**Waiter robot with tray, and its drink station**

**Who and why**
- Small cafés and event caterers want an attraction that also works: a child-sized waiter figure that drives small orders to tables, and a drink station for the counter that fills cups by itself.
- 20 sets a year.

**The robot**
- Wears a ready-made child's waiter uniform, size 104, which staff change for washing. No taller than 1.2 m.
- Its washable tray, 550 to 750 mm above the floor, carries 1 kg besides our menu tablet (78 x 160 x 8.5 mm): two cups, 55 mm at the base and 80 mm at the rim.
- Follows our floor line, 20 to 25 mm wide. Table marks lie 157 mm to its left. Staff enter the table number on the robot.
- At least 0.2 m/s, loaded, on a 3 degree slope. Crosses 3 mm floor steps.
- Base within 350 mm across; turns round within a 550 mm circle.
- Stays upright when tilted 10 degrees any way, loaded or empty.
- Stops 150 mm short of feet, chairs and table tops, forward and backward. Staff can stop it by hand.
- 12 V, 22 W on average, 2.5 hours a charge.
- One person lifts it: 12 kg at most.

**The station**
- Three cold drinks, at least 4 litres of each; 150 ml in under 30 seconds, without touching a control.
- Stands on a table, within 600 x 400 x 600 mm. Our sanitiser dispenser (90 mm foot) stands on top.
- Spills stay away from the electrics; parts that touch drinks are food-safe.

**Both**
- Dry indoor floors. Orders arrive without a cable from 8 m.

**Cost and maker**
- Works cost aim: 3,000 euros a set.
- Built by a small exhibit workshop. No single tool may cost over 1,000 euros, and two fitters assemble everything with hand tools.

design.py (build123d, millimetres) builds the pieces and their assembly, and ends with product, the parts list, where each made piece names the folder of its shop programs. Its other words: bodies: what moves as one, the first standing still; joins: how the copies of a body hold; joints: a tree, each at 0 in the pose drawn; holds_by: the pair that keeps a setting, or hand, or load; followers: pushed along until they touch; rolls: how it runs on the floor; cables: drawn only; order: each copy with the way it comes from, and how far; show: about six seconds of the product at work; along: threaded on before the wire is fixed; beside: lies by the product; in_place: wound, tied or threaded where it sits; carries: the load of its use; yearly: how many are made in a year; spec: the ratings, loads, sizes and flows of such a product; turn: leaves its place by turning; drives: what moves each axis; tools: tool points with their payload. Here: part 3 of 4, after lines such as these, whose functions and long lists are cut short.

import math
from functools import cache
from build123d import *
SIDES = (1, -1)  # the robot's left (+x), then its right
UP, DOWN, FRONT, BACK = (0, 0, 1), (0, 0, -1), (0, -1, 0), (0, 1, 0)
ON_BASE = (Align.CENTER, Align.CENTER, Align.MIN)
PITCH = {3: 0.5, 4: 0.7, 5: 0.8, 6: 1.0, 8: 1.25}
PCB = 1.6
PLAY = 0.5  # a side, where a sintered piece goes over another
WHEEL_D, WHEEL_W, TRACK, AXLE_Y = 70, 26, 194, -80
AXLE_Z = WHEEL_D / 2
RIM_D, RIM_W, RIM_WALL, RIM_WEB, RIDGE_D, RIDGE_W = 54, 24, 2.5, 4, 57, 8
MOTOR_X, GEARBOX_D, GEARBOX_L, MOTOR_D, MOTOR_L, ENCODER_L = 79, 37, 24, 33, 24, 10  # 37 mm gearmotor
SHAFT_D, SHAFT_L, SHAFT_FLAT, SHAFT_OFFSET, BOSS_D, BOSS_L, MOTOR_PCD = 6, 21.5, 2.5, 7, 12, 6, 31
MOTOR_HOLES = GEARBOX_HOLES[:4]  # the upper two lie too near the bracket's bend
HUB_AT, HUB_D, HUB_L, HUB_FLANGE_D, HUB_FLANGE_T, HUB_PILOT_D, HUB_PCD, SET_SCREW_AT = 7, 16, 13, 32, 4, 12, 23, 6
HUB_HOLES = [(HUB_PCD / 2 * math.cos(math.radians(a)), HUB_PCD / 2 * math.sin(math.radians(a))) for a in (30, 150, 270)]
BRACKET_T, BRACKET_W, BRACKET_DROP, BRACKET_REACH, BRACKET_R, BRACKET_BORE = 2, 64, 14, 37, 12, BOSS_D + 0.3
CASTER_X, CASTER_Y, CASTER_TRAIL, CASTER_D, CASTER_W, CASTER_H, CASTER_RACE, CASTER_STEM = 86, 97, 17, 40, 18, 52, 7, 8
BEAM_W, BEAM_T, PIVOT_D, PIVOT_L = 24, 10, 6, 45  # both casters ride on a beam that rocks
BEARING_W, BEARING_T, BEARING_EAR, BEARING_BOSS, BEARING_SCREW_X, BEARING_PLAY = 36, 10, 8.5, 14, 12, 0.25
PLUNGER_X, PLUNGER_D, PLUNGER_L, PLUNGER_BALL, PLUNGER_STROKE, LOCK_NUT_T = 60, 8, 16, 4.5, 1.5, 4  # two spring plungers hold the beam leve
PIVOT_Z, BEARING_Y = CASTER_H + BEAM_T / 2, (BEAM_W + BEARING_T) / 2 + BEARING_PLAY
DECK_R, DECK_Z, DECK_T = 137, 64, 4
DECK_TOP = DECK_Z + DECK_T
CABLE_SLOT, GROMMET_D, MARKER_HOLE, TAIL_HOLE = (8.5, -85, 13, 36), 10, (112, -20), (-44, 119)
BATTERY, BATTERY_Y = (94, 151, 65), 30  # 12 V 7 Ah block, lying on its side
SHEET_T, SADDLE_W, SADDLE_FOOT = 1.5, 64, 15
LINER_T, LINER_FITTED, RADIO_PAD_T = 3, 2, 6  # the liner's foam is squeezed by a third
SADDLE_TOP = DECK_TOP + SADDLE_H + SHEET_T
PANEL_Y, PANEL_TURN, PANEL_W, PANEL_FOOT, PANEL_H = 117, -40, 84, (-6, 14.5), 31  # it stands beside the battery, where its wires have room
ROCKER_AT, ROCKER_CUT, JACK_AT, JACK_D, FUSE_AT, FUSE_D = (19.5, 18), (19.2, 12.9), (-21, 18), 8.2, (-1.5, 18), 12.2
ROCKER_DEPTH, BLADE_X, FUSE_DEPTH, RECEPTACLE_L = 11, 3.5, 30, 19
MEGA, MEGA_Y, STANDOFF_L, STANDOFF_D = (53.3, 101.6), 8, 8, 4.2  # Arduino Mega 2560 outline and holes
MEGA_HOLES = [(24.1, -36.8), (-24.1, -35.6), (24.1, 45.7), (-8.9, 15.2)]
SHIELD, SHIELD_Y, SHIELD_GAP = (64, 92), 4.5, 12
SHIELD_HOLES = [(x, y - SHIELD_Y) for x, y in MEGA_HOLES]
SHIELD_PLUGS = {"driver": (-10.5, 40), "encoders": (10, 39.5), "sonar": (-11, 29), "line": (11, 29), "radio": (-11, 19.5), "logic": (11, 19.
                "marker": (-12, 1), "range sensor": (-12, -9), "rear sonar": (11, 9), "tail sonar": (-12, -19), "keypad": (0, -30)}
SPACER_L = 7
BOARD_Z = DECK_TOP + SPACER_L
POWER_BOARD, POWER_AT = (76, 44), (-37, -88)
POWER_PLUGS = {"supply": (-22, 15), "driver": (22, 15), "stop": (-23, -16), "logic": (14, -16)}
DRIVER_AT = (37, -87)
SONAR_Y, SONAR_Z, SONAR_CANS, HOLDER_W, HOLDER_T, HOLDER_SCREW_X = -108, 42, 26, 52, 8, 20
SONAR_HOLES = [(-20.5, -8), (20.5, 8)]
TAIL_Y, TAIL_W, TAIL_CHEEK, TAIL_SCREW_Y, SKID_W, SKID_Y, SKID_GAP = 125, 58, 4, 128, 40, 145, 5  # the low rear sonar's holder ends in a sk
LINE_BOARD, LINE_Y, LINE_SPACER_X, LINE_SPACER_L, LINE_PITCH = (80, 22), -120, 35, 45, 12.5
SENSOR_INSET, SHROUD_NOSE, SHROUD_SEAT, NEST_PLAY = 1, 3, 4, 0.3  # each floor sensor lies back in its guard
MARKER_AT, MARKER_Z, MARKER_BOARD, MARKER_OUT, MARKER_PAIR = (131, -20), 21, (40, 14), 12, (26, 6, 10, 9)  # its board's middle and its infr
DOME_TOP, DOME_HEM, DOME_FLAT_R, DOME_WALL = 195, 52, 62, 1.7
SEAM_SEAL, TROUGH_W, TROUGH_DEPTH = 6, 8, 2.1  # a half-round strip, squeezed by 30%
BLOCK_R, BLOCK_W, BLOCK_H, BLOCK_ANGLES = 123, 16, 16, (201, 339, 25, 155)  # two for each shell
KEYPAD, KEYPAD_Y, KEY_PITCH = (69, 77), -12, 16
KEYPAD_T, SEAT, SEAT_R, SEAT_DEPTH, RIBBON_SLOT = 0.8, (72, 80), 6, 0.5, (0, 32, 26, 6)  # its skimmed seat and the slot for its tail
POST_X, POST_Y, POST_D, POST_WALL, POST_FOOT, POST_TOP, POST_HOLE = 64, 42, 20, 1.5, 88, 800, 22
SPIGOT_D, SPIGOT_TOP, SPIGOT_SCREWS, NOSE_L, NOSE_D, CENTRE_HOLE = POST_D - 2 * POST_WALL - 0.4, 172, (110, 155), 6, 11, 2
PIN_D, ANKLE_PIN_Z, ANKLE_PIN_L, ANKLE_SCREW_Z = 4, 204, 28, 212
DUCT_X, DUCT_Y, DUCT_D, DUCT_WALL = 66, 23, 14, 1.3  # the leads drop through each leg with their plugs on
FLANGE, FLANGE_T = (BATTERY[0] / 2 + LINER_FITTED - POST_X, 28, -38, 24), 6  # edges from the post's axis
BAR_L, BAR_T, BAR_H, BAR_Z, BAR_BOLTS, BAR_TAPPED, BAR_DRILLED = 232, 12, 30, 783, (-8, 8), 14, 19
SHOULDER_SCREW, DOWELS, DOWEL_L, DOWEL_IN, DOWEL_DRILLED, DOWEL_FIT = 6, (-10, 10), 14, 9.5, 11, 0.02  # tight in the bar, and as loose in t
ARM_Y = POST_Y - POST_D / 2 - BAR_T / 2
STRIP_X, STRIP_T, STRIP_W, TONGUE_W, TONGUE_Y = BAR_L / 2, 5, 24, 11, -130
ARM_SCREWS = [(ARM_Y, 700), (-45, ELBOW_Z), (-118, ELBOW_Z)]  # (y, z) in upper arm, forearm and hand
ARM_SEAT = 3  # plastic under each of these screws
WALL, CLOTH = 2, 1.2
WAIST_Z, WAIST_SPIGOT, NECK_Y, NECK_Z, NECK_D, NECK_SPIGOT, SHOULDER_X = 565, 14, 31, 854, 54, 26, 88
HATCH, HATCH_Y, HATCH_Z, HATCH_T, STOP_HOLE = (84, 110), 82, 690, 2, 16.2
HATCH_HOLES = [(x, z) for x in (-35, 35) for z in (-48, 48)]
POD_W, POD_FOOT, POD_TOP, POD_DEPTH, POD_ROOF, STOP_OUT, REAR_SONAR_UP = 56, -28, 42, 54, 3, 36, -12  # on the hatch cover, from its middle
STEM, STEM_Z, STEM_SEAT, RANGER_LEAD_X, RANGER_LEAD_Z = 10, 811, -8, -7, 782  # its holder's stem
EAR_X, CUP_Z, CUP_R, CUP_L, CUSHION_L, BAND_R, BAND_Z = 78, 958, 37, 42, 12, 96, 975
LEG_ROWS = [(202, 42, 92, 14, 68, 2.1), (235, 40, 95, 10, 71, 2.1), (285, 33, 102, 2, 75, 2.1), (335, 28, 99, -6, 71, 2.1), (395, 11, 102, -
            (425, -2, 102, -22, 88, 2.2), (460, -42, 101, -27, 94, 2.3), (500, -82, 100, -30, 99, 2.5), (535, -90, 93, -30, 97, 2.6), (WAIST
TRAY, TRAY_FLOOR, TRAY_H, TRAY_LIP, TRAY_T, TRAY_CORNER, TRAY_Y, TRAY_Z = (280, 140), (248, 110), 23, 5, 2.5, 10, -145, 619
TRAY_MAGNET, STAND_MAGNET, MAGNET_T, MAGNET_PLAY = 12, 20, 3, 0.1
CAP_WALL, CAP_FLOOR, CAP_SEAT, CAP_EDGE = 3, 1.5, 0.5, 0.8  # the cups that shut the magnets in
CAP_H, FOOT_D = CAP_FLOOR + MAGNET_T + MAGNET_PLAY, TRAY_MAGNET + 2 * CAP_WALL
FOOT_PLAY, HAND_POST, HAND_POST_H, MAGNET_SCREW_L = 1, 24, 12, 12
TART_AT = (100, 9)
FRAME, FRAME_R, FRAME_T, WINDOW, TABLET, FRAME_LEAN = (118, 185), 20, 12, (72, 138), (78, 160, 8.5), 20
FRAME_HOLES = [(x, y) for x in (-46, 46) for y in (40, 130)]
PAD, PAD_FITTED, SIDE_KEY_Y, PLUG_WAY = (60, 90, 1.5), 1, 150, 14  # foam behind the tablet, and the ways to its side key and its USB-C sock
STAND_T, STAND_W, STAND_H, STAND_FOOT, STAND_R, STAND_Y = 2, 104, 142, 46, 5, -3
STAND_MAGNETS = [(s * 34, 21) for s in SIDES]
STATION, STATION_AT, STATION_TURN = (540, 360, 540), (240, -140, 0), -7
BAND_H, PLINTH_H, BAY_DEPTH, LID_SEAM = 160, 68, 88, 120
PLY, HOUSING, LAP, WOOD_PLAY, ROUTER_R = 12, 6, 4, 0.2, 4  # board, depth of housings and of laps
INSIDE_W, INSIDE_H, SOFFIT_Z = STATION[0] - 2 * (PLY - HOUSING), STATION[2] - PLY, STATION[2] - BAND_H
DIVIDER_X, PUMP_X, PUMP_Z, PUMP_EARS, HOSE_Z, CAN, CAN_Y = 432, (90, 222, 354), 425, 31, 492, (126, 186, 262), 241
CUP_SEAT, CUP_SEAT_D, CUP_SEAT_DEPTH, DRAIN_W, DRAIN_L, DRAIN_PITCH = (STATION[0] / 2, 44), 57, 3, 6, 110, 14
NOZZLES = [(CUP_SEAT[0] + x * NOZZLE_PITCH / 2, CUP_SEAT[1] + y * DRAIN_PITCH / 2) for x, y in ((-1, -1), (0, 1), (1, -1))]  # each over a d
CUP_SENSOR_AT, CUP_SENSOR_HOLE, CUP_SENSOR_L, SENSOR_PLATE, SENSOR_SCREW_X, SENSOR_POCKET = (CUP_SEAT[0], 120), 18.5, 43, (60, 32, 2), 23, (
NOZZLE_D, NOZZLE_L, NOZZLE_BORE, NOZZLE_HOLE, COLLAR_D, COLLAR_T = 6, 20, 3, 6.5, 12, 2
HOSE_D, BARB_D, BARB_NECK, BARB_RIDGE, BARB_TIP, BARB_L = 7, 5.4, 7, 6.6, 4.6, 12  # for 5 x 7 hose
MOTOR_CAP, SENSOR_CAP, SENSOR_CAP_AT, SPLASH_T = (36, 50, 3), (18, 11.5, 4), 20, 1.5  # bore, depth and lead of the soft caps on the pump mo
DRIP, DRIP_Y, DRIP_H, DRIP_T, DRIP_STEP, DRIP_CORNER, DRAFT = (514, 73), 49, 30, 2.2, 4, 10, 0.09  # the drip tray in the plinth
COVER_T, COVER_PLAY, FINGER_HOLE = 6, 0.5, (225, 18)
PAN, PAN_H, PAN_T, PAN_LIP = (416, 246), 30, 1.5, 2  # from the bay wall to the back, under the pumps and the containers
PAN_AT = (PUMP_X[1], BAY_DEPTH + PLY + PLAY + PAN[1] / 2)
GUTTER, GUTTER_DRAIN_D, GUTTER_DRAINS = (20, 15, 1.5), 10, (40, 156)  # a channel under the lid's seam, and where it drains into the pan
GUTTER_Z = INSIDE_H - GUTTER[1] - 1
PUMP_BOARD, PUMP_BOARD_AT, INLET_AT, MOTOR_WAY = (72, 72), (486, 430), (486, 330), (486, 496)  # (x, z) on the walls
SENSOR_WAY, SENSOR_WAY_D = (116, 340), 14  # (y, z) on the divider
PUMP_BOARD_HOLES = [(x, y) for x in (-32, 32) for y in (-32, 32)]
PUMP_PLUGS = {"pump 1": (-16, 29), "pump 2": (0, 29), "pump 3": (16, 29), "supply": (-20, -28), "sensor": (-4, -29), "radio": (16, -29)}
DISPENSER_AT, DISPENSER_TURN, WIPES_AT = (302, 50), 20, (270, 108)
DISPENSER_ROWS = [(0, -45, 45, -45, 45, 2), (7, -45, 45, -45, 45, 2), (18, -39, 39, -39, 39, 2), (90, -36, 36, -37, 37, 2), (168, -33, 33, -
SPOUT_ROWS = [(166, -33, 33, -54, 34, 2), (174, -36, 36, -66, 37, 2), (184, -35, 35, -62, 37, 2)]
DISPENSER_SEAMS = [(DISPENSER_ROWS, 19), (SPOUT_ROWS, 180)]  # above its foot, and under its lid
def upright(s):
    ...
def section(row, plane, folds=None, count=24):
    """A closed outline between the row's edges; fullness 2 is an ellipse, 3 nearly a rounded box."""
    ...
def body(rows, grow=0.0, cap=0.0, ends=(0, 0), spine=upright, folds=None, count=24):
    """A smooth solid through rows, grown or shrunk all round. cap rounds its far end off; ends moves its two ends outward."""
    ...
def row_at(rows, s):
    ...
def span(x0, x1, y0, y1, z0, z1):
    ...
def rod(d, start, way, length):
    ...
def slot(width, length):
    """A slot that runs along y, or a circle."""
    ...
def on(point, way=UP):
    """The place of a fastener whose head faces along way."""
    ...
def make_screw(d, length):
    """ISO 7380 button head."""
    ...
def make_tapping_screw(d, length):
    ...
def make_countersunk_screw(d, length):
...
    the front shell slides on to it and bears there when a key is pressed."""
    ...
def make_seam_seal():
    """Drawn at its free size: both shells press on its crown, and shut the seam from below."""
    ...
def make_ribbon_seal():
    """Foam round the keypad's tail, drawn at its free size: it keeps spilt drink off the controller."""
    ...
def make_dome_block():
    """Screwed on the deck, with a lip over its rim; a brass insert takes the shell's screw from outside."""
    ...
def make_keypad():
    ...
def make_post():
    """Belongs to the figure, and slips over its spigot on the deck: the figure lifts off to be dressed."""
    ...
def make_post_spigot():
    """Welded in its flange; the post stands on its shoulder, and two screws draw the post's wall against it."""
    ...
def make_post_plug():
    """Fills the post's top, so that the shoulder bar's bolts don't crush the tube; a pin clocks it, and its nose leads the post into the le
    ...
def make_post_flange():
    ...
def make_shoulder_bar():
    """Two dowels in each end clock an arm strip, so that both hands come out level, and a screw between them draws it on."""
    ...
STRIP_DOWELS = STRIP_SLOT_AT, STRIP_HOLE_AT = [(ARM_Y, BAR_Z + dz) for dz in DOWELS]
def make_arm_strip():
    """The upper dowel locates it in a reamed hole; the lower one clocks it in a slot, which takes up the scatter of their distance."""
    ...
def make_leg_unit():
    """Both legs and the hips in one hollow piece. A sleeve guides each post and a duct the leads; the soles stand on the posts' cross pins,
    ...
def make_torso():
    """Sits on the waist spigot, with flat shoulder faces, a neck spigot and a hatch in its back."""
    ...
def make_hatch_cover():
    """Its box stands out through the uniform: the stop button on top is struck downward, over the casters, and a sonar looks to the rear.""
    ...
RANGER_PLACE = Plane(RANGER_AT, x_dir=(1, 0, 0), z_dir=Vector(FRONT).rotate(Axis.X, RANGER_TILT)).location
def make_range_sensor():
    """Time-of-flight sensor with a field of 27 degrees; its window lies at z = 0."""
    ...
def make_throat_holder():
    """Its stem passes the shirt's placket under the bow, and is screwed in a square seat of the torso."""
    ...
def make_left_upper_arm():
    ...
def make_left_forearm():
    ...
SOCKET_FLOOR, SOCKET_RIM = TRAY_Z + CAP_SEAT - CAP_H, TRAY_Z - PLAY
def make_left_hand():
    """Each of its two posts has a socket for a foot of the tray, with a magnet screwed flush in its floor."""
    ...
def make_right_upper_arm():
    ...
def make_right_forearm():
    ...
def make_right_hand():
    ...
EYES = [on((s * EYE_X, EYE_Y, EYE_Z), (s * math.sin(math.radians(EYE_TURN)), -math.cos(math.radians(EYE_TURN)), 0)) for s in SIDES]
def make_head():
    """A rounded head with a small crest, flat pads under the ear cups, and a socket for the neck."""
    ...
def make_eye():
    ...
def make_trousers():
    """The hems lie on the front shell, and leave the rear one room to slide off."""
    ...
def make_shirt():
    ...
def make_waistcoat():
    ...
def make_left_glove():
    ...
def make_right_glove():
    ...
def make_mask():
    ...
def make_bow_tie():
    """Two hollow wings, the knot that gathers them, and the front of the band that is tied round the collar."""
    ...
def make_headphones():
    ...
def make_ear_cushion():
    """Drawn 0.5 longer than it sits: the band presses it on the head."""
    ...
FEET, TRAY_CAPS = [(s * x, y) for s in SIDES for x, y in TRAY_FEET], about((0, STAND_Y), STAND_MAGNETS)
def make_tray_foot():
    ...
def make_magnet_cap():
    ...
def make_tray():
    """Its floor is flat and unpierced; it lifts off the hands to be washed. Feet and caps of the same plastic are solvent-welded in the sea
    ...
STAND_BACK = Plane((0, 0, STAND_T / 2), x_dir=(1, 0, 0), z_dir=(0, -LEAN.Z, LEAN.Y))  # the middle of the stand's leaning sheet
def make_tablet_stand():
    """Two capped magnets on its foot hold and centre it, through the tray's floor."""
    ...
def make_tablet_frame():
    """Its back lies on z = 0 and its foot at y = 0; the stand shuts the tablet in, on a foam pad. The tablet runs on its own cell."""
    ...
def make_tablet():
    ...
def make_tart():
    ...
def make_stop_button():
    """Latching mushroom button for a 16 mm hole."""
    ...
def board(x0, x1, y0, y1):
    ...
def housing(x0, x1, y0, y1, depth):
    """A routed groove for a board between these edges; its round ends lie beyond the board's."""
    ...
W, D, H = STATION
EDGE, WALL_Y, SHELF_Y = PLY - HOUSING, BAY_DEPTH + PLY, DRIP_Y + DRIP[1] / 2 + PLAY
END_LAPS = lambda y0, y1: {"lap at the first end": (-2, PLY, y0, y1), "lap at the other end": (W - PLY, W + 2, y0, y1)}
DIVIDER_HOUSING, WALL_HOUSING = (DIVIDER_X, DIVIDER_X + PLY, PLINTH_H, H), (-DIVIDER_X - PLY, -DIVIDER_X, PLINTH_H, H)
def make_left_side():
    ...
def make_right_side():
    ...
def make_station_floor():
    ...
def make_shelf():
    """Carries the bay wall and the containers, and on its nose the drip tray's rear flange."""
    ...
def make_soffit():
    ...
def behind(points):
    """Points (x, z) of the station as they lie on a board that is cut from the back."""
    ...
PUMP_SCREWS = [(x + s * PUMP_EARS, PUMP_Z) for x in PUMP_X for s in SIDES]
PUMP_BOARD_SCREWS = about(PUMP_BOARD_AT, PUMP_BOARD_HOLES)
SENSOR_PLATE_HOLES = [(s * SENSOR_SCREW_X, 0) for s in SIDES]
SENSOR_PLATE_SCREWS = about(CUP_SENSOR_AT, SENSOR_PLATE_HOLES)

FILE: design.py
WALL_HOLES = {38: [(x, PUMP_Z) for x in PUMP_X], 12: [(x + 12, HOSE_Z) for x in PUMP_X], 20: [MOTOR_WAY], CUP_SENSOR_HOLE: [CUP_SENSOR_AT]}
WALL_SCREWS = PUMP_SCREWS + PUMP_BOARD_SCREWS + SENSOR_PLATE_SCREWS
WALL_PILOT = (2, 10)  # across, deep


def make_bay_wall():
    with BuildPart() as p:
        add(board(EDGE - W, -EDGE, PLINTH_H, INSIDE_H + LAP - 0.5))
        add(housing(*WALL_HOUSING, LAP), mode=Mode.SUBTRACT)
        for d, holes in WALL_HOLES.items():
            add([rod(d, (*h, 0), UP, PLY) for h in behind(holes)], mode=Mode.SUBTRACT)
        add([rod(WALL_PILOT[0], (*h, PLY), DOWN, WALL_PILOT[1]) for h in behind(WALL_SCREWS)], mode=Mode.SUBTRACT)
        add([rod(SENSOR_POCKET[0], (*h, PLY), DOWN, SENSOR_POCKET[1]) for h in behind([CUP_SENSOR_AT])], mode=Mode.SUBTRACT)  # for the sensor's front nut
    return p.part


INLET_POCKET, FINGER_NOTCH = (26, 9), (60, 24)


def back_outline():
    with BuildSketch() as s:
        with Locations((W / 2, 0)):
            Rectangle(INSIDE_W, INSIDE_H + LAP, align=(Align.CENTER, Align.MIN))
        with Locations((W / 2, INSIDE_H + LAP)):  # a hand lifts the lid here
            RectangleRounded(FINGER_NOTCH[0], 2 * FINGER_NOTCH[1], 10, mode=Mode.SUBTRACT)
    return s.sketch


def make_station_back():
    with BuildPart() as p:
        extrude(back_outline(), amount=PLY)
        add(housing(*DIVIDER_HOUSING, LAP), mode=Mode.SUBTRACT)
        add(rod(INLET_POCKET[0], (*INLET_AT, PLY), DOWN, INLET_POCKET[1]), mode=Mode.SUBTRACT)
        add(rod(JACK_D, (*INLET_AT, 0), UP, PLY), mode=Mode.SUBTRACT)
    return p.part


def divider_outline():
    """Notched for the gutter, which lies on the flat between the notch's round corners."""
    front, r = WALL_Y - LAP, ROUTER_R + 0.5
    with BuildSketch() as s:
        with Locations((front, PLINTH_H)):
            Rectangle(D - PLY + LAP - front, INSIDE_H - PLINTH_H, align=(Align.MIN, Align.MIN))
        with Locations((LID_SEAM, GUTTER_Z)):
            RectangleRounded(GUTTER[0] + 2 * r, 2 * GUTTER[1], r, align=(Align.CENTER, Align.MIN), mode=Mode.SUBTRACT)
    return s.sketch


def make_divider():
    """Parts the wet bay from the dry one."""
    with BuildPart() as p:
        extrude(divider_outline(), amount=PLY)
        add(rod(SENSOR_WAY_D, (*SENSOR_WAY, 0), UP, PLY), mode=Mode.SUBTRACT)
    return p.part


GUTTER_ENDS = (EDGE + WOOD_PLAY / 2, W - EDGE - WOOD_PLAY / 2)


def make_gutter():
    """Takes what is spilt into the lid's seam, 120 ml at once, past the dry bay and into the pan; its ends are bedded in sealant in the sides' housings."""
    w, h, t = GUTTER
    with BuildPart() as p:
        add(span(*GUTTER_ENDS, -w / 2, w / 2, 0, h))
        add(span(*GUTTER_ENDS, t - w / 2, w / 2 - t, t, h), mode=Mode.SUBTRACT)
        add([rod(GUTTER_DRAIN_D, (x, 0, 0), UP, t) for x in GUTTER_DRAINS], mode=Mode.SUBTRACT)
    return p.part


def lapped(height, laps):
    with BuildPart() as p:
        add(board(0, W, 0, height))
        for groove in laps.values():
            add(housing(*groove, LAP), mode=Mode.SUBTRACT)
    return p.part


FASCIA_H, STRIP_DEPTH, LID_DEPTH = BAND_H - PLY, LID_SEAM - 1, D - LID_SEAM - 1
PLINTH_LAPS, FASCIA_LAPS = END_LAPS(0, PLINTH_H), END_LAPS(0, FASCIA_H)
STRIP_LAPS = {**END_LAPS(0, STRIP_DEPTH - PLY + LAP), "housing for the bay wall": (PLY, W - PLY, STRIP_DEPTH - WALL_Y - 0.3, STRIP_DEPTH - BAY_DEPTH + 0.3)}
LID_LAPS = {**END_LAPS(0, LID_DEPTH), "lap for the back": (0, W, -2, PLY)}


def make_plinth_front():
    return lapped(PLINTH_H, PLINTH_LAPS)


def make_fascia():
    return lapped(FASCIA_H, FASCIA_LAPS)


def make_top_strip():
    """Lifts off, for the nozzles' hoses."""
    return lapped(STRIP_DEPTH, STRIP_LAPS)


def make_lid():
    return lapped(LID_DEPTH, LID_LAPS)


def basin(size, corner, floor, top, inset, edge):
    """A drafted dish, filled, so far inside its outer face; size holds at z = 0."""
    with BuildPart() as p:
        for z in (floor + inset, top):
            out = DRAFT * z - inset
            with BuildSketch(Plane.XY.offset(z)):
                RectangleRounded(size[0] + 2 * out, size[1] + 2 * out, corner + out)
        loft(ruled=True)
        fillet(p.edges().group_by(Axis.Z)[0], edge - inset)
    return p.part


def pan_body(inset, top):
    return basin([size - 2 * PAN_LIP - 2 * DRAFT * PAN_H for size in PAN], 14, 0, top, inset, 8)


def make_drip_pan():
    """Lies under the pump heads, their hoses and the gutter's drains, and holds 0.8 l round the containers; with these out, it is tilted up and lifted out under the lid."""
    with BuildPart() as p:
        add(pan_body(0, PAN_H - PAN_T))
        add(span(-PAN[0] / 2, PAN[0] / 2, -PAN[1] / 2, PAN[1] / 2, PAN_H - PAN_T, PAN_H))
        add(pan_body(PAN_T, PAN_H + 1), mode=Mode.SUBTRACT)
    return p.part


DRIP_FLANGE = (1 - W / 2, W / 2 - 1, 1 - DRIP_Y, BAY_DEPTH - PLAY - DRIP_Y)


def drip_outline():
    """The flange; its rear corners clear the round corners of the side boards."""
    x0, x1, y0, y1 = DRIP_FLANGE
    with BuildSketch() as s:
        with Locations((0, (y0 + y1) / 2)):
            Rectangle(x1 - x0, y1 - y0)
        chamfer(s.vertices().group_by(Axis.Y)[-1], PLY + LAP)
    return s.sketch


def drip_body(inset, top):
    """The drip tray's trough, and the wider step that carries its cover."""
    with BuildPart() as p:
        add(basin(DRIP, DRIP_CORNER, -COVER_T - DRIP_T, top, inset, DRIP_T + 0.8))
        add(basin([size - 2 * DRIP_STEP for size in DRIP], DRIP_CORNER, -DRIP_H, -COVER_T / 2, inset, 5))
    return p.part


def make_drip_tray():
    """Floors the whole cup bay and holds 0.6 l; its flange covers the plinth's edges, and it lifts out to be washed."""
    with BuildPart() as p:
        add(drip_body(0, 0))
        extrude(drip_outline(), amount=DRIP_T)
        add(drip_body(DRIP_T, DRIP_T + 1), mode=Mode.SUBTRACT)
    return p.part


COVER_SEAT = (0, CUP_SEAT[1] - DRIP_Y)
DRAINS = about(COVER_SEAT, [(0, (k - 1.5) * DRAIN_PITCH) for k in range(4)])
FINGER_HOLES = [(s * FINGER_HOLE[0], 0) for s in SIDES]


def cover_outline():
    inset = DRIP_T + DRAFT * COVER_T + 2 * COVER_PLAY
    with BuildSketch() as s:
        RectangleRounded(DRIP[0] - 2 * inset, DRIP[1] - 2 * inset, DRIP_CORNER - inset)
    return s.sketch


def cup_seat():
    with BuildSketch() as s:
        with Locations((COVER_SEAT[0], COVER_SEAT[1] - CUP_SEAT_D / 4)):
            add(slot(CUP_SEAT_D, 1.5 * CUP_SEAT_D))
    return s.sketch


def make_drip_cover():
    """Lies below the tray's rim. Its seat, open to the front, stops the cup under the nozzles and clear of the wall; its slots reach out beyond the cup."""
    with BuildPart() as p:
        with BuildSketch():
            add(cover_outline())
            with Locations(*DRAINS):
                SlotOverall(DRAIN_L, DRAIN_W, mode=Mode.SUBTRACT)
            with Locations(*FINGER_HOLES):
                Circle(FINGER_HOLE[1] / 2, mode=Mode.SUBTRACT)
        extrude(amount=COVER_T)
        with BuildSketch(Plane.XY.offset(COVER_T)):
            add(cup_seat())
        extrude(amount=-CUP_SEAT_DEPTH, mode=Mode.SUBTRACT)
    return p.part


def barb(bore):
    """A neck for the clip, and a ridge with its lead-in, from z = 0 up."""
    with BuildPart() as p:
        with BuildSketch(Plane.XZ):
            Polygon((bore / 2, 0), (BARB_D / 2, 0), (BARB_D / 2, BARB_NECK), (BARB_RIDGE / 2, BARB_NECK), (BARB_RIDGE / 2, BARB_NECK + 0.5), (BARB_TIP / 2, BARB_L), (bore / 2, BARB_L), align=None)
        revolve(axis=Axis.Z)
    return p.part


def make_nozzle():
    """An M6 stem through the soffit, a collar, and a barb."""
    r = NOZZLE_D / 2
    with BuildPart() as p:
        with BuildSketch(Plane.XZ):
            Polygon((NOZZLE_BORE / 2, -NOZZLE_L), (r - 0.7, -NOZZLE_L), (r, 0.7 - NOZZLE_L), (r, 0), (COLLAR_D / 2, 0), (COLLAR_D / 2, COLLAR_T), (NOZZLE_BORE / 2, COLLAR_T), align=None)
        revolve(axis=Axis.Z)
        with Locations((0, 0, COLLAR_T)):
            add(barb(NOZZLE_BORE))
    return p.part


PUMP_BARBS = [on((s * 12, 23, 24), BACK) for s in SIDES]  # inlet, outlet


def make_pump():
    """Its head lies above z = 0, its motor below; both hose barbs point along +y."""
    with BuildPart() as p:
        with BuildSketch():
            SlotOverall(2 * PUMP_EARS + 12, 22)
            Circle(25)
            with Locations(*[(s * PUMP_EARS, 0) for s in SIDES]):
                Circle(1.6, mode=Mode.SUBTRACT)
        extrude(amount=4)
        Cylinder(24, 32, align=ON_BASE)
        fillet(p.edges().sort_by(Axis.Z)[-1], 4)
        add(rod(36, (0, 0, 0), DOWN, 58))
        with Locations(*PUMP_BARBS):
            Cylinder(4, 10, align=(Align.CENTER, Align.CENTER, Align.MAX))
            add(barb(0))
    return p.part


def make_container():
    w, d, h = CAN
    with BuildPart() as p:
        Box(w, d, h, align=ON_BASE)
        fillet(p.edges(), 16)
        with Locations((0, 0, 1.5)):
            room = Box(w - 3, d - 3, h - 3, align=ON_BASE, mode=Mode.PRIVATE)
        add(room.fillet(14.5, room.edges()), mode=Mode.SUBTRACT)
        add(rod(50, (0, -45, h - 1), UP, 24))  # cap, pierced for the dip hose and for air
        add(rod(8.5, (0, -45, h - 3), UP, 30), mode=Mode.SUBTRACT)
        add(span(-9, 9, -8, 74, h - 1, h + 32))  # handle
        add(span(-10, 10, 3, 63, h, h + 22), mode=Mode.SUBTRACT)
    return p.part


def make_cup_sensor():
    """Looks through the bay wall at the cup's side, about 10 away, and is set to switch at 40; z = 0 lies on the wall's back."""
    with BuildPart() as p:
        add(rod(18, (0, 0, PLAY - PLY), UP, CUP_SENSOR_L))
    return p.part


def make_sensor_plate():
    with BuildPart() as p:
        with BuildSketch():
            RectangleRounded(*SENSOR_PLATE[:2], 4)
            Circle(CUP_SENSOR_HOLE / 2, mode=Mode.SUBTRACT)
            with Locations(*SENSOR_PLATE_HOLES):
                Circle(1.6, mode=Mode.SUBTRACT)
        extrude(amount=SENSOR_PLATE[2])
    return p.part


def make_splash_cap(bore, depth, lead):
    """Soft cap, its rim at z = 0; its end grips the lead, and is drawn 0.2 wider than that."""
    with BuildPart() as p:
        Cylinder(bore / 2 + SPLASH_T, depth + SPLASH_T, align=ON_BASE)
        add(rod(bore - 0.02, (0, 0, 0), UP, depth), mode=Mode.SUBTRACT)  # drawn as stretched on its part
        add(rod(lead + 0.2, (0, 0, 0), UP, 2 * depth), mode=Mode.SUBTRACT)
    return p.part


def make_pump_board():
    return bare_board(PUMP_BOARD, PUMP_BOARD_HOLES)


def make_dispenser():
    with BuildPart() as p:
        add(body(DISPENSER_ROWS, count=20))
        add(body(SPOUT_ROWS, cap=17, count=5))
        with BuildSketch(Plane.XZ.offset(33)):  # level window
            with Locations((0, 102)):
                SlotOverall(112, 9, rotation=90)
        extrude(amount=10, mode=Mode.SUBTRACT)
        for rows, z in DISPENSER_SEAMS:
            with BuildSketch(upright(z)):
                Circle(70)
                add(Face(section((z, *(edge + 0.7 * (-1) ** k for k, edge in enumerate(row_at(rows, z)[1:5])), 2), Plane.XY)), mode=Mode.SUBTRACT)
            extrude(amount=1, mode=Mode.SUBTRACT)
    return p.part


def make_wipes_box():
    with BuildPart() as p:
        Box(44, 20, 104, align=ON_BASE)
        fillet(p.edges(), 3)
    return p.part


# ---------------------------------------------------------------- places

def outward(s, x):
    """On the axle, x from the middle on side s: z runs outward and y points up."""
    return Plane((s * x, AXLE_Y, AXLE_Z), x_dir=(0, s, 0), z_dir=(s, 0, 0)).location


def facing(origin, way):
    """Upright, with z along a level direction and y pointing up."""
    return Plane(origin, x_dir=Vector(UP).cross(Vector(way)), z_dir=way).location


def face_down(x, y, z):
    return Plane((x, y, z), x_dir=(1, 0, 0), z_dir=DOWN).location

BOARD_TOP, LINE_Z = BOARD_Z + PCB, DECK_Z - LINE_SPACER_L - PCB
MEGA_AT, MEGA_Z, RADIO_AT = (0, BATTERY_Y + MEGA_Y), SADDLE_TOP - SHEET_T + STANDOFF_L, (0, -32)
MEGA_PLACE = Pos(*MEGA_AT, MEGA_Z) * Rot(0, 0, 180)
SHIELD_PLACE = MEGA_PLACE * Pos(0, SHIELD_Y, PCB + SHIELD_GAP)
PANEL_PLACE = Rot(0, 0, PANEL_TURN) * Pos(0, PANEL_Y, DECK_TOP)
ROCKER, JACK, FUSE = (PANEL_PLACE * facing((x, PANEL_FOOT[1], z), BACK) for x, z in (ROCKER_AT, JACK_AT, FUSE_AT))
RECEPTACLES = [*[Plane((x, BATTERY_Y + y - 1, DECK_TOP + z), x_dir=(1, 0, 0), z_dir=FRONT).location for x, y, z in BATTERY_TABS],
               *[ROCKER * face_down(s * BLADE_X, 0, -ROCKER_DEPTH) for s in SIDES]]  # battery plus and minus, switch in and out
HOLDER, TAIL = facing((0, SONAR_Y, SONAR_Z), FRONT), facing((0, TAIL_Y, SONAR_Z), BACK)
LIP_PLACE = Pos(0, POST_Y, DOME_TOP - DOME_WALL)
HATCH_PLACE = facing((0, HATCH_Y, HATCH_Z), BACK)
STOP_PLACE, REAR_SONAR = HATCH_PLACE * on((0, POD_TOP, STOP_OUT), BACK), HATCH_PLACE * Pos(0, REAR_SONAR_UP, POD_DEPTH - HOLDER_T - WALL)
SONARS = [HOLDER, REAR_SONAR, TAIL * Rot(0, 0, 180)]  # the last has its header downward
STAND = Pos(0, TRAY_Y + STAND_Y, TRAY_Z + TRAY_T)
FOOT_PLACES = [Pos(x, TRAY_Y + y, SOCKET_FLOOR) for x, y in FEET]
CAP_PLACES = [*[STAND * face_down(*h, STAND_T + CAP_H) for h in STAND_MAGNETS], *[Pos(x, TRAY_Y + y, SOCKET_FLOOR) for x, y in TRAY_CAPS]]  # on the stand, and under the tray
FRAME_PLACE = STAND * STAND_BACK.offset(STAND_T / 2).location
IN_STATION = Location(STATION_AT, (0, 0, STATION_TURN))
ON_WALL = lambda x, z, out=0: IN_STATION * facing((x, WALL_Y + out, z), BACK)
ON_SOFFIT = lambda x, y, z=PLY: IN_STATION * Pos(x, y, SOFFIT_Z + z)
PUMP_BOARD_PLACE = ON_WALL(*PUMP_BOARD_AT, SPACER_L) * Rot(0, 0, 90)  # its programming socket looks up
STATION_RADIO, DRIP_PLACE = (DIVIDER_X + PLY, 170, 400), IN_STATION * Pos(W / 2, DRIP_Y, PLINTH_H)
RADIO_PLACES = [Pos(*RADIO_AT, SADDLE_TOP), IN_STATION * facing(STATION_RADIO, (1, 0, 0))]

if __name__ == "__main__":
    gearmotor, shaft, bracket, hub, rim, tyre = make_gearmotor(), make_motor_shaft(), make_motor_bracket(), make_hub(), make_rim(), make_tyre()
    plate, fork, caster_wheel, post, flange, strip = make_caster_plate(), make_caster_fork(), make_caster_wheel(), make_post(), make_post_flange(), make_arm_strip()
    block, eye, tart, radio, jack, sonar = make_dome_block(), make_eye(), make_tart(), make_radio(), make_jack(), make_sonar()
    cushion, radio_pad, bearing, spigot, post_plug = make_ear_cushion(), make_foam_pad(24, 14, RADIO_PAD_T), make_beam_bearing(), make_post_spigot(), make_post_plug()
    receptacle, hose_clip, plunger, ball, grommet = make_receptacle(), make_hose_clip(), make_plunger(), make_plunger_ball(), make_grommet(GROMMET_D, GROMMET_D)
    foot, cap, hand_magnet, magnet_screw = make_tray_foot(), make_magnet_cap(), make_hand_magnet(), make_countersunk_screw(3, MAGNET_SCREW_L)
    set_screw, pump, nozzle, container, spacer = make_set_screw(4, 5), make_pump(), make_nozzle(), make_container(), make_sleeve(6, 3.2, SPACER_L)
    assembly = Compound(children=[
        Pos(0, 0, DECK_Z) * make_deck(),  # Deck-1
        *[outward(s, MOTOR_X) * bracket for s in SIDES],  # Motor bracket
        *[outward(s, MOTOR_X) * gearmotor for s in SIDES],  # Gearmotor
        *[outward(s, MOTOR_X) * shaft for s in SIDES],  # Motor shaft
        *[outward(s, MOTOR_X + BRACKET_T) * Pos(*h) * make_screw(3, 6) for s in SIDES for h in MOTOR_HOLES],  # Motor screw
        *[outward(s, MOTOR_X + HUB_AT) * hub for s in SIDES],  # Hub
        *[outward(s, MOTOR_X + HUB_AT) * on((0, SHAFT_FLAT + 5, SET_SCREW_AT), BACK) * set_screw for s in SIDES],  # Set screw
        *[outward(s, TRACK / 2) * rim for s in SIDES],  # Rim
        *[outward(s, TRACK / 2) * tyre for s in SIDES],  # Tyre
        *[outward(s, TRACK / 2 + WEB_AT + RIM_WEB) * Pos(*h) * make_screw(3, 8) for s in SIDES for h in HUB_HOLES],  # Rim screw
        *[on((*h, DECK_Z - BRACKET_T), DOWN) * make_screw(4, 6) for h in BRACKET_SCREWS],  # Bracket screw
        *[Pos(s * CASTER_X, CASTER_Y) * plate for s in SIDES],  # Caster plate
        *[Pos(s * CASTER_X, CASTER_Y) * fork for s in SIDES],  # Caster fork
        *[on((s * CASTER_X, CASTER_Y + CASTER_TRAIL, CASTER_D / 2), (1, 0, 0)) * caster_wheel for s in SIDES],  # Caster wheel
        Pos(0, CASTER_Y, CASTER_H) * make_caster_beam(),  # Caster beam-1
        on((0, CASTER_Y - PIVOT_L / 2, PIVOT_Z), BACK) * make_pin(PIVOT_D, PIVOT_L),  # Beam pin-1
        *[Pos(s * PLUNGER_X, CASTER_Y, DECK_Z - PLUNGER_STROKE) * plunger for s in SIDES],  # Plunger
        *[Pos(s * PLUNGER_X, CASTER_Y, DECK_Z - PLUNGER_BALL / 2) * ball for s in SIDES],  # Plunger ball
        *[Pos(s * PLUNGER_X, CASTER_Y, CASTER_H - LOCK_NUT_T) * Rot(0, 0, 30) * make_hexagon(PLUNGER_D, 13, LOCK_NUT_T) for s in SIDES],  # Plunger nut
        *[facing((0, CASTER_Y + s * BEARING_Y, PIVOT_Z), BACK) * bearing for s in SIDES],  # Beam bearing
        *[on((*h, DECK_Z - BEARING_EAR), DOWN) * make_screw(4, 12) for h in CASTER_SCREWS],  # Caster screw
        HOLDER * make_sonar_holder(),  # Sonar holder-1
        TAIL * make_tail_skid(),  # Tail skid-1
        *[place * Pos(0, 0, -PCB) * sonar for place in SONARS],  # Sonar
        *[place * on((*h, -PCB), DOWN) * make_tapping_screw(2.2, 6.5) for place in SONARS for h in SONAR_HOLES],  # Sonar screw
        *[Pos(*h, DECK_TOP) * make_tapping_screw(2.9, 13) for h in HOLDER_SCREWS],  # Holder screw
        *[Pos(*h, LINE_Z + PCB) * make_hexagon(3, 5.5, LINE_SPACER_L) for h in PILLARS],  # Line pillar
        *[Pos(*h, DECK_TOP) * make_screw(3, 8) for h in PILLARS],  # Pillar screw
        *[Pos(*h, DECK_Z) * grommet for h in (MARKER_HOLE, TAIL_HOLE)],  # Grommet
        Pos(*CABLE_SLOT[:2], DECK_Z) * make_grommet(*CABLE_SLOT[2:]),  # Slot grommet-1
        Pos(0, LINE_Y, LINE_Z) * make_line_board(),  # Line board-1
        Pos(0, LINE_Y, LINE_Z) * make_line_shroud(),  # Line shroud-1
        *[on((*h, LINE_Z - SHROUD_SEAT), DOWN) * make_screw(3, 12) for h in PILLARS],  # Sensor screw
        Pos(*MARKER_AT, MARKER_Z) * make_marker_holder(),  # Marker holder-1
        Pos(*MARKER_AT, MARKER_Z) * make_marker_sensor(),  # Marker sensor-1
        Pos(*MARKER_AT, MARKER_Z) * make_tapping_screw(2.9, 9.5),  # Marker screw-1
        *[Pos(s * POST_X, POST_Y) * post for s in SIDES],  # Post
        *[Pos(s * POST_X, POST_Y, POST_TOP) * post_plug for s in SIDES],  # Post plug
        *[on((s * POST_X - POST_D / 2, POST_Y, BAR_Z), (1, 0, 0)) * make_pin(PIN_D, POST_D) for s in SIDES],  # Plug pin
        *[on((s * POST_X - ANKLE_PIN_L / 2, POST_Y, ANKLE_PIN_Z), (1, 0, 0)) * make_pin(PIN_D, ANKLE_PIN_L) for s in SIDES],  # Ankle pin
        *[Pos(s * POST_X, POST_Y) * spigot for s in SIDES],  # Post spigot
        *[on((s * POST_X, POST_Y + POST_D / 2, z), BACK) * make_screw(5, 12) for s in SIDES for z in SPIGOT_SCREWS],  # Post screw
        *[Plane((s * POST_X, POST_Y, DECK_TOP + FLANGE_T * (s < 0)), x_dir=(s, 0, 0), z_dir=(0, 0, s)).location * flange for s in SIDES],  # Post flange
        *[on((*h, DECK_Z), DOWN) * make_screw(5, 10) for h in FLANGE_SCREWS],  # Flange screw
        Pos(0, BATTERY_Y, DECK_TOP) * make_battery(),  # Battery-1
        *[facing((s * (POST_X + FLANGE[0]), POST_Y - 7, DECK_TOP + FLANGE_T / 2), (-s, 0, 0)) * make_foam_pad(40, FLANGE_T, LINER_T) for s in SIDES],  # Battery pad
        Pos(0, BATTERY_Y, DECK_TOP) * make_battery_saddle(),  # Battery saddle-1
        Pos(0, BATTERY_Y, DECK_TOP) * make_saddle_liner(),  # Saddle liner-1
        *[MEGA_PLACE * Pos(*h, -STANDOFF_L) * make_sleeve(STANDOFF_D, 3, STANDOFF_L) for h in MEGA_HOLES],  # Standoff
        PANEL_PLACE * make_switch_panel(),  # Switch panel-1
        *[Pos(*h, DECK_TOP + SHEET_T) * make_screw(4, 6) for h in SADDLE_SCREWS],  # Saddle screw
        *[Pos(*h, DECK_TOP + SHEET_T) * make_screw(4, 6) for h in PANEL_SCREWS],  # Panel screw
        ROCKER * make_rocker(),  # Main switch-1
        *[place * receptacle for place in RECEPTACLES],  # Receptacle
        FUSE * make_fuse_holder(),  # Fuse holder-1
        FUSE * face_down(0, 0, -SHEET_T) * make_hexagon(12, 15, 3),  # Fuse holder nut-1
        JACK * jack,  # Socket-1
        JACK * face_down(0, 0, -SHEET_T) * make_hexagon(8, 13, 4),  # Socket nut-1
        *[Pos(*h, DECK_TOP) * spacer for h in BOARD_SCREWS],  # Spacer
        Pos(*POWER_AT, BOARD_Z) * make_power_board(),  # Power board-1
        Pos(*DRIVER_AT, BOARD_Z) * make_motor_driver(),  # Motor driver-1
        *[Pos(*h, BOARD_TOP) * make_screw(3, 12) for h in BOARD_SCREWS],  # Board screw
        MEGA_PLACE * make_controller(),  # Controller-1
        *[MEGA_PLACE * Pos(*h, PCB) * make_sleeve(4.5, 3.2, SHIELD_GAP) for h in MEGA_HOLES],  # Shield spacer
        SHIELD_PLACE * make_shield(),  # Shield-1
        *[SHIELD_PLACE * Pos(*h, PCB) * make_screw(3, 20) for h in SHIELD_HOLES],  # Controller screw
        *[place * radio_pad for place in RADIO_PLACES],  # Radio pad
        *[place * Pos(0, 0, RADIO_PAD_T) * radio for place in RADIO_PLACES],  # Radio
        Pos(0, 0, 0) * make_front_shell(),  # Front shell-1
        Pos(0, 0, 0) * make_rear_shell(),  # Rear shell-1
        LIP_PLACE * make_seam_lip(),  # Seam lip-1
        LIP_PLACE * Pos(0, 0, -TROUGH_DEPTH) * make_seam_seal(),  # Seam seal-1
        *[Rot(0, 0, a) * block for a in BLOCK_ANGLES],  # Dome block
        *[Pos(*h, DECK_TOP + 6) * make_screw(4, 10) for h in BLOCK_SCREWS],  # Block screw
        *[skirt_at(a) * Pos(0, 0, -DOME_WALL - 0.1) * make_insert() for a in BLOCK_ANGLES],  # Dome insert
        *[skirt_at(a) * Pos(0, 0, 0.05) * make_screw(4, 10) for a in BLOCK_ANGLES],  # Dome screw
        Pos(0, KEYPAD_Y, DOME_TOP - SEAT_DEPTH) * make_keypad(),  # Keypad-1
        Pos(*RIBBON_SLOT[:2], DOME_TOP - 0.6) * make_ribbon_seal(),  # Ribbon seal-1
        Pos(0, 0, 0) * make_leg_unit(),  # Leg unit-1
        *[on((s * POST_X, POST_Y + POST_D / 2 + 4, ANKLE_SCREW_Z), BACK) * make_tapping_screw(3.5, 9.5) for s in SIDES],  # Ankle screw
        Pos(0, 0, 0) * make_torso(),  # Torso-1
        on((0, LEG_ROWS[-1][4] - 3, WAIST_Z + WAIST_SPIGOT / 2), BACK) * make_tapping_screw(3.5, 13),  # Waist screw-1
        Pos(0, ARM_Y, BAR_Z) * make_shoulder_bar(),  # Shoulder bar-1
        *[on((s * POST_X, POST_Y + POST_D / 2, BAR_Z + dz), BACK) * make_screw(5, 30) for s in SIDES for dz in BAR_BOLTS],  # Bar screw
        *[Plane.YZ.offset(x).location * strip for x in (STRIP_X, -STRIP_X - STRIP_T)],  # Arm strip
        *[on((s * (STRIP_X - DOWEL_IN), *h), (s, 0, 0)) * make_pin(PIN_D, DOWEL_L) for s in SIDES for h in STRIP_DOWELS],  # Shoulder dowel
        *[on((s * (STRIP_X + STRIP_T), ARM_Y, BAR_Z), (s, 0, 0)) * make_screw(SHOULDER_SCREW, 16) for s in SIDES],  # Shoulder screw
        Pos(0, 0, 0) * make_left_upper_arm(),  # Left upper arm-1
        Pos(0, 0, 0) * make_right_upper_arm(),  # Right upper arm-1
        Pos(0, 0, 0) * make_left_forearm(),  # Left forearm-1
        Pos(0, 0, 0) * make_right_forearm(),  # Right forearm-1
        Pos(0, 0, 0) * make_left_hand(),  # Left hand-1
        Pos(0, 0, 0) * make_right_hand(),  # Right hand-1
        *[on((s * (STRIP_X + STRIP_T + ARM_SEAT), y, z), (s, 0, 0)) * make_screw(4, 8) for s in SIDES for y, z in ARM_SCREWS],  # Arm screw
        HATCH_PLACE * make_hatch_cover(),  # Hatch cover-1
        *[HATCH_PLACE * Pos(*h, HATCH_T) * make_tapping_screw(2.9, 9.5) for h in HATCH_HOLES],  # Hatch screw
        STOP_PLACE * make_stop_button(),  # Stop button-1
        STOP_PLACE * face_down(0, 0, -POD_ROOF) * make_hexagon(16, 19, 3),  # Stop button nut-1
        Pos(0, 0, 0) * make_throat_holder(),  # Throat holder-1
        RANGER_PLACE * make_range_sensor(),  # Range sensor-1
        on((0, STEM_SEAT - 5, STEM_Z), FRONT) * make_tapping_screw(2.9, 13),  # Throat screw-1
        Pos(0, 0, 0) * make_head(),  # Head-1
        on((0, NECK_Y + NECK_D / 2 + 4, NECK_Z + NECK_SPIGOT / 2), BACK) * make_tapping_screw(3.5, 13),  # Neck screw-1
        *[place * eye for place in EYES],  # Eye
        Pos(0, 0, 0) * make_trousers(),  # Trousers-1
        Pos(0, 0, 0) * make_shirt(),  # Shirt-1
        Pos(0, 0, 0) * make_waistcoat(),  # Waistcoat-1
        Pos(0, 0, 0) * make_bow_tie(),  # Bow tie-1
        Pos(0, 0, 0) * make_left_glove(),  # Left glove-1
        Pos(0, 0, 0) * make_right_glove(),  # Right glove-1
        Pos(0, 0, 0) * make_mask(),  # Mask-1
        Pos(0, 0, 0) * make_headphones(),  # Headphones-1
        *[on((s * (EAR_X + CUSHION_L), NECK_Y, CUP_Z), (-s, 0, 0)) * cushion for s in SIDES],  # Ear cushion
        Pos(0, TRAY_Y, TRAY_Z) * make_tray(),  # Tray-1
        *[place * foot for place in FOOT_PLACES],  # Tray foot
        *[place * Pos(0, 0, CAP_FLOOR) * make_magnet(TRAY_MAGNET, MAGNET_T) for place in FOOT_PLACES],  # Tray magnet
        *[place * hand_magnet for place in FOOT_PLACES],  # Hand magnet
        *[place * magnet_screw for place in FOOT_PLACES],  # Magnet screw
        STAND * make_tablet_stand(),  # Tablet stand-1
        *[place * cap for place in CAP_PLACES],  # Magnet cap
        *[place * Pos(0, 0, CAP_FLOOR) * make_magnet(STAND_MAGNET, MAGNET_T) for place in CAP_PLACES],  # Stand magnet
        FRAME_PLACE * make_tablet_frame(),  # Tablet frame-1
        FRAME_PLACE * Pos(0, 0, PAD_FITTED) * make_tablet(),  # Tablet-1
        FRAME_PLACE * Pos(0, FRAME[1] / 2, 0) * make_foam_pad(*PAD),  # Tablet pad-1
        *[FRAME_PLACE * on((*h, -STAND_T), DOWN) * make_tapping_screw(2.9, 9.5) for h in FRAME_HOLES],  # Frame screw
        *[Pos(s * TART_AT[0], TRAY_Y + TART_AT[1], TRAY_Z + TRAY_T) * tart for s in SIDES],  # Tart
        IN_STATION * facing((0, 0, 0), (1, 0, 0)) * make_left_side(),  # Left side-1
        IN_STATION * facing((W, 0, 0), (-1, 0, 0)) * make_right_side(),  # Right side-1
        IN_STATION * make_station_floor(),  # Station floor-1
        IN_STATION * Pos(0, 0, PLINTH_H - PLY) * make_shelf(),  # Shelf-1
        ON_SOFFIT(0, 0, 0) * make_soffit(),  # Soffit-1
        ON_WALL(0, 0, -PLY) * make_bay_wall(),  # Bay wall-1
        IN_STATION * facing((0, D, 0), FRONT) * make_station_back(),  # Station back-1
        IN_STATION * facing((DIVIDER_X, 0, 0), (1, 0, 0)) * make_divider(),  # Divider-1
        IN_STATION * facing((W, 0, 0), BACK) * make_plinth_front(),  # Plinth front-1
        IN_STATION * facing((W, 0, SOFFIT_Z), BACK) * make_fascia(),  # Fascia-1
        IN_STATION * face_down(0, STRIP_DEPTH, H) * make_top_strip(),  # Top strip-1
        IN_STATION * face_down(0, D, H) * make_lid(),  # Lid-1
        IN_STATION * Pos(0, LID_SEAM, GUTTER_Z) * make_gutter(),  # Gutter-1
        IN_STATION * Pos(*PAN_AT, PLINTH_H) * make_drip_pan(),  # Drip pan-1
        DRIP_PLACE * make_drip_tray(),  # Drip tray-1
        DRIP_PLACE * Pos(0, 0, -COVER_T) * make_drip_cover(),  # Drip cover-1
        *[IN_STATION * Pos(x, CAN_Y, PLINTH_H + PAN_T) * container for x in PUMP_X],  # Container
        *[ON_WALL(x, PUMP_Z) * pump for x in PUMP_X],  # Pump
        *[ON_WALL(*h, 4) * make_tapping_screw(2.9, 13) for h in PUMP_SCREWS],  # Pump screw
        *[ON_SOFFIT(*h) * nozzle for h in NOZZLES],  # Nozzle
        *[ON_SOFFIT(*h, -5.2) * make_hexagon(6, 10, 5.2) for h in NOZZLES],  # Nozzle nut
        *[ON_SOFFIT(*h, PLY + COLLAR_T + 1) * Rot(0, 0, a) * hose_clip for h, a in zip(NOZZLES, (120, 0, 240))],  # Hose clip
        *[ON_WALL(x, PUMP_Z) * place * Pos(0, 0, 1) * hose_clip for x in PUMP_X for place in PUMP_BARBS],  # Hose clip
        ON_WALL(*CUP_SENSOR_AT) * make_cup_sensor(),  # Cup sensor-1
        ON_WALL(*CUP_SENSOR_AT) * make_sensor_plate(),  # Sensor plate-1
        *[ON_WALL(*CUP_SENSOR_AT, out) * make_hexagon(18, 24, 4) for out in (-4, SENSOR_PLATE[2])],  # Cup sensor nut
        *[ON_WALL(*h, SENSOR_PLATE[2]) * make_tapping_screw(2.9, 9.5) for h in SENSOR_PLATE_SCREWS],  # Sensor plate screw
        *[ON_WALL(x, PUMP_Z) * face_down(0, 0, -PLY) * make_splash_cap(*MOTOR_CAP) for x in PUMP_X],  # Motor cap
        ON_WALL(*CUP_SENSOR_AT, SENSOR_CAP_AT) * make_splash_cap(*SENSOR_CAP),  # Sensor cap-1
        *[ON_WALL(*h) * spacer for h in PUMP_BOARD_SCREWS],  # Spacer
        PUMP_BOARD_PLACE * make_pump_board(),  # Pump board-1
        *[ON_WALL(*h, SPACER_L + PCB) * make_tapping_screw(2.9, 16) for h in PUMP_BOARD_SCREWS],  # Pump board screw
        IN_STATION * facing((INLET_AT[0], D, INLET_AT[1]), BACK) * jack,  # Socket-2
        IN_STATION * on((INLET_AT[0], D - PLY + INLET_POCKET[1], INLET_AT[1]), FRONT) * make_hexagon(8, 13, 4),  # Socket nut-2
        IN_STATION * Location((*DISPENSER_AT, H), (0, 0, DISPENSER_TURN)) * make_dispenser(),  # Dispenser-1
        IN_STATION * Pos(*WIPES_AT, H) * make_wipes_box(),  # Wipes box-1
    ])


# ---------------------------------------------------------------- product

def made(name, material, finish, **more):
    return {name: {"folder": name.lower().replace(" ", "_"), "material": material, "finish": finish, **more}}


def bought(name, what, material, finish, grams, **more):
    return {name: {"bought": what, "material": material, "finish": finish, "grams": grams, **more}}


def thread(d, start, end, male=False, pitch=None):
    return {"male": male, "d": d, "pitch": pitch or PITCH[d], "from": list(start), "to": list(end)}


def copies(name, last, first=1):
    return [f"{name}-{k}" for k in range(first, last + 1)]


def share(name, k, each):
    """The copies that belong to side k."""
    return copies(name, k * each, (k - 1) * each + 1)


def put(names, way=None, travel=40):
    return {"put": [names] if isinstance(names, str) else names, **({"from": list(way), "travel": travel} if way else {})}


def group(name, steps, way, travel):
    return [{"group": name, "steps": steps}, put("@" + name, way, travel)]


def point(place, x=0, y=0, z=0):
    return tuple((place * Pos(x, y, z)).position)


def station(*points):
    return [point(IN_STATION, *p) for p in points]

def cable(d, finish, corners):
    """A run through corners, each rounded to a little over three diameters."""
    corners = [Vector(c) for c in corners]
    ways = [(b - a).normalized() for a, b in zip(corners, corners[1:])]
    through = [(corners[0], ways[0])]
    for k, (u, v) in enumerate(zip(ways, ways[1:]), 1):
        room = min((corners[k] - corners[j]).length * (0.95 if j in (0, len(ways)) else 0.49) for j in (k - 1, k + 1))
        lead = min(max(3.4 * d * math.tan(math.radians(u.get_angle(v)) / 2), 1.5 * d), room)
        through += [(corners[k] - u * lead, u), (corners[k] + v * lead, v)]
    return {"d": d, "finish": finish, "through": [["base", list(p), list(way)] for p, way in [*through, (corners[-1], ways[-1])]]}


def plug(name, z, dx=0):
    """Rises from a socket of the power board to height z."""
    x, y = about(POWER_AT, [POWER_PLUGS[name]])[0]
    return [(x + dx, y, BOARD_TOP), (x + dx, y, z)]


def socket(name, z, dx=0):
    """Comes down from height z onto a socket of the shield."""
    x, y, top = point(SHIELD_PLACE, *SHIELD_PLUGS[name], PCB)
    return [(x + dx, y, z), (x + dx, y, top)]


def terminal(x, y, z, high=10):
    """Comes down from height z onto a terminal of the motor driver."""
    return [(DRIVER_AT[0] + x, DRIVER_AT[1] + y, z), (DRIVER_AT[0] + x, DRIVER_AT[1] + y, BOARD_TOP + high)]


def up_leg(s, dx=0):
    """From under the dome up the leg's duct, into the torso."""
    return [(s * DUCT_X + dx, DUCT_Y, z) for z in (176, WAIST_Z + 45)]


def tail(k):
    """Leaves the end of receptacle k."""
    return [point(RECEPTACLES[k], z=RECEPTACLE_L + out) for out in (0, 10)]


def lifted(points, z):
    """Goes on from the last of points straight to height z."""
    return [*points, (*points[-1][:2], z)]


def from_motor(s, y, x):
    """From the gearmotor's socket level to a point under the deck's slot."""
    z = AXLE_Z + SHAFT_OFFSET + 11
    return [(s * (MOTOR_X - GEARBOX_L - MOTOR_L - ENCODER_L), y, z), (x, y, z)]


def pump_plug(name, out=45):
    """Stands out from a socket of the pump board, which faces the back."""
    x, z = PUMP_BOARD_AT[0] + PUMP_PLUGS[name][1], PUMP_BOARD_AT[1] + PUMP_PLUGS[name][0]
    return [(x, WALL_Y + SPACER_L + PCB, z), (x, WALL_Y + out, z)]


RED, BLACK, GREY = "red rubber", "black rubber", "grey rubber"
SLOT_X, BARB_Y, BARB_Z, CAP_Y = CABLE_SLOT[0], WALL_Y + 24, PUMP_Z + 23, CAN_Y - 45
SENSOR_TAIL = BAY_DEPTH + PLAY + CUP_SENSOR_L
BLACK_PAINT = "#0b0b0c gloss paint"
DRIVE = "DC gear motor JGB37-520, 12 V 10 W, 90:1, 110 rpm unloaded, with encoder"
HEADPHONES = "over-ear headphones that clip on by a sprung band"
PLUNGER = "ball spring plunger M8 x 16, heavy spring, 47 to 73 N over 1.5"
CASTER = "swivel castor 40 x 18, 52 high, with M8 x 10 stem, 20 kg"
WHEELS, SIDE_NAMES = (1, 2), ("left", "right")
STATION_BOARDS = ["Left side", "Right side", "Station floor", "Shelf", "Soffit", "Bay wall", "Station back", "Divider", "Plinth front", "Fascia", "Top strip", "Lid"]
HOUSED = ["Station floor-1", "Shelf-1", "Soffit-1", "Bay wall-1", "Station back-1", "Plinth front-1", "Fascia-1"]
ACROSS, BEHIND = (Vector(v).rotate(Axis.Z, STATION_TURN) for v in ((1, 0, 0), BACK))
FRAME_BACK, PANEL_OUT = -STAND_BACK.z_dir, Vector(BACK).rotate(Axis.Z, PANEL_TURN)
SKIRT_OUT = [Plane(skirt_at(a)).z_dir for a in BLOCK_ANGLES]
# Machine screws that clamp metal on metal, and the set screws, go in with medium thread locker.
SCREWS = {"Motor screw": "ISO7380 M3x6", "Rim screw": "ISO7380 M3x8", "Set screw": "ISO4026 M4x5", "Bracket screw": "ISO7380 M4x6", "Caster screw": "ISO7380 M4x12", "Sonar screw": "TAPPING 2.2x6.5",
          "Holder screw": "TAPPING 2.9x13", "Pillar screw": "ISO7380 M3x8", "Sensor screw": "ISO7380 M3x12", "Flange screw": "ISO7380 M5x10", "Saddle screw": "ISO7380 M4x6", "Board screw": "ISO7380 M3x12",
          "Controller screw": "ISO7380 M3x20", "Dome screw": "ISO7380 M4x10", "Block screw": "ISO7380 M4x10", "Dome insert": "INSERT M4x8", "Post screw": "ISO7380 M5x12", "Ankle screw": "TAPPING 3.5x9.5",
          "Waist screw": "TAPPING 3.5x13", "Bar screw": "ISO7380 M5x30", "Shoulder screw": "ISO7380 M6x16", "Arm screw": "ISO7380 M4x8", "Hatch screw": "TAPPING 2.9x9.5", "Neck screw": "TAPPING 3.5x13",
          "Throat screw": "TAPPING 2.9x13", "Frame screw": "TAPPING 2.9x9.5", "Pump screw": "TAPPING 2.9x13", "Pump board screw": "TAPPING 2.9x16", "Sensor plate screw": "TAPPING 2.9x9.5",
          "Standoff": "STANDOFF M3x8", "Panel screw": "ISO7380 M4x6", "Socket nut": "ISO4035 M8x1", "Socket": "JACK 5.5x2.1", "Main switch": "SWITCH rocker", "Beam pin": "ISO2338 6x45",
          "Tray magnet": "MAGNET 12x3", "Stand magnet": "MAGNET 20x3", "Magnet screw": "WOOD 3x12", "Marker screw": "TAPPING 2.9x9.5", "Shoulder dowel": "ISO2338 4x14", "Plunger nut": "ISO4035 M8"}


def drive_steps(k):
    out = (SIDES[k - 1], 0, 0)
    # The tyre is stretched over the rim's ridge
    return [*group(f"drive {k}", [
        put(f"Motor bracket-{k}"), put([f"Gearmotor-{k}", f"Motor shaft-{k}"], -Vector(out), 60), put(share("Motor screw", k, 4), out, 25), put(f"Hub-{k}", out, 25), put(f"Set screw-{k}", UP, 30),
        *group(f"wheel {k}", [put(f"Rim-{k}"), {"put": [f"Tyre-{k}"], "in_place": "opened"}], out, 30), put(share("Rim screw", k, 3), out, 25)], DOWN, 30), put(share("Bracket screw", k, 4), DOWN, 70)]


def arm_steps(k):
    out, side = (SIDES[k - 1], 0, 0), SIDE_NAMES[k - 1].title()
    return [*group(f"arm {k}", [put(f"Arm strip-{k}"), put(f"{side} upper arm-1", UP, 240), put(f"{side} forearm-1", FRONT, 200), put(f"{side} hand-1", FRONT, 60), put(share("Arm screw", k, 3), out, 45)], out, 50),
            put(f"Shoulder screw-{k}", out, 50)]


def capped(cap, magnet, k, inward, way, travel):
    """A magnet is glued in its cup, and the cup goes on."""
    return group(f"{cap.lower()} {k}", [put(f"{cap}-{k}"), put(f"{magnet}-{k}", inward, 10)], way, travel)


product = {
    "name": "Waiter robot with tray, and its drink station",
    "yearly": 20,
    "pieces": {
        **made("Deck", "mild steel S235", "black paint", threads=[thread(d, (*h, DECK_T), (*h, 0)) for d, holes in DECK_TAPPED.items() for h in holes]),
        **made("Motor bracket", "steel DC01", "zinc steel"),
        **made("Hub", "aluminium 6061-T6", "aluminium"),
        **made("Rim", "PA12", "dark grey plastic"),
        **made("Caster beam", "mild steel S235", "black paint", threads=[thread(CASTER_STEM, (*h, 0), (*h, BEAM_T)) for h in BEAM_TAPPED]),
        **made("Beam bearing", "PA12", "black plastic"),
        **made("Sonar holder", "PA12", "black plastic"),
        **made("Tail skid", "PA12", "black plastic"),
        **made("Line shroud", "PA12", "black plastic"),
        **made("Marker holder", "PA12", "black plastic"),
        **made("Battery saddle", "steel DC01", "zinc steel"),
        **made("Switch panel", "steel DC01", "black paint"),
        **made("Power board", "FR4", "green"),
        **made("Shield", "FR4", "green"),
        **made("Line board", "FR4", "#b8203c plastic"),
        **made("Front shell", "ABS", "#0a0a0b gloss plastic"),
        **made("Rear shell", "ABS", "#0a0a0b gloss plastic"),
        **made("Seam lip", "ABS", "black plastic"),
        **made("Dome block", "PA12", "black plastic"),
        **made("Post", "mild steel S235", "black paint"),
        **made("Post plug", "aluminium 6061-T6", "aluminium"),
        **made("Post spigot", "mild steel S235", "black paint"),
        **made("Post flange", "mild steel S235", "black paint"),
        **made("Shoulder bar", "aluminium 6061-T6", "aluminium"),
        **made("Arm strip", "aluminium 6061-T6", "aluminium"),
        **{k: v for name in ("Leg unit", "Torso", "Left upper arm", "Right upper arm", "Left forearm", "Right forearm", "Left hand", "Right hand") for k, v in made(name, "PA12", "white plastic").items()},
        **made("Hatch cover", "PA12", "#18181a plastic"),
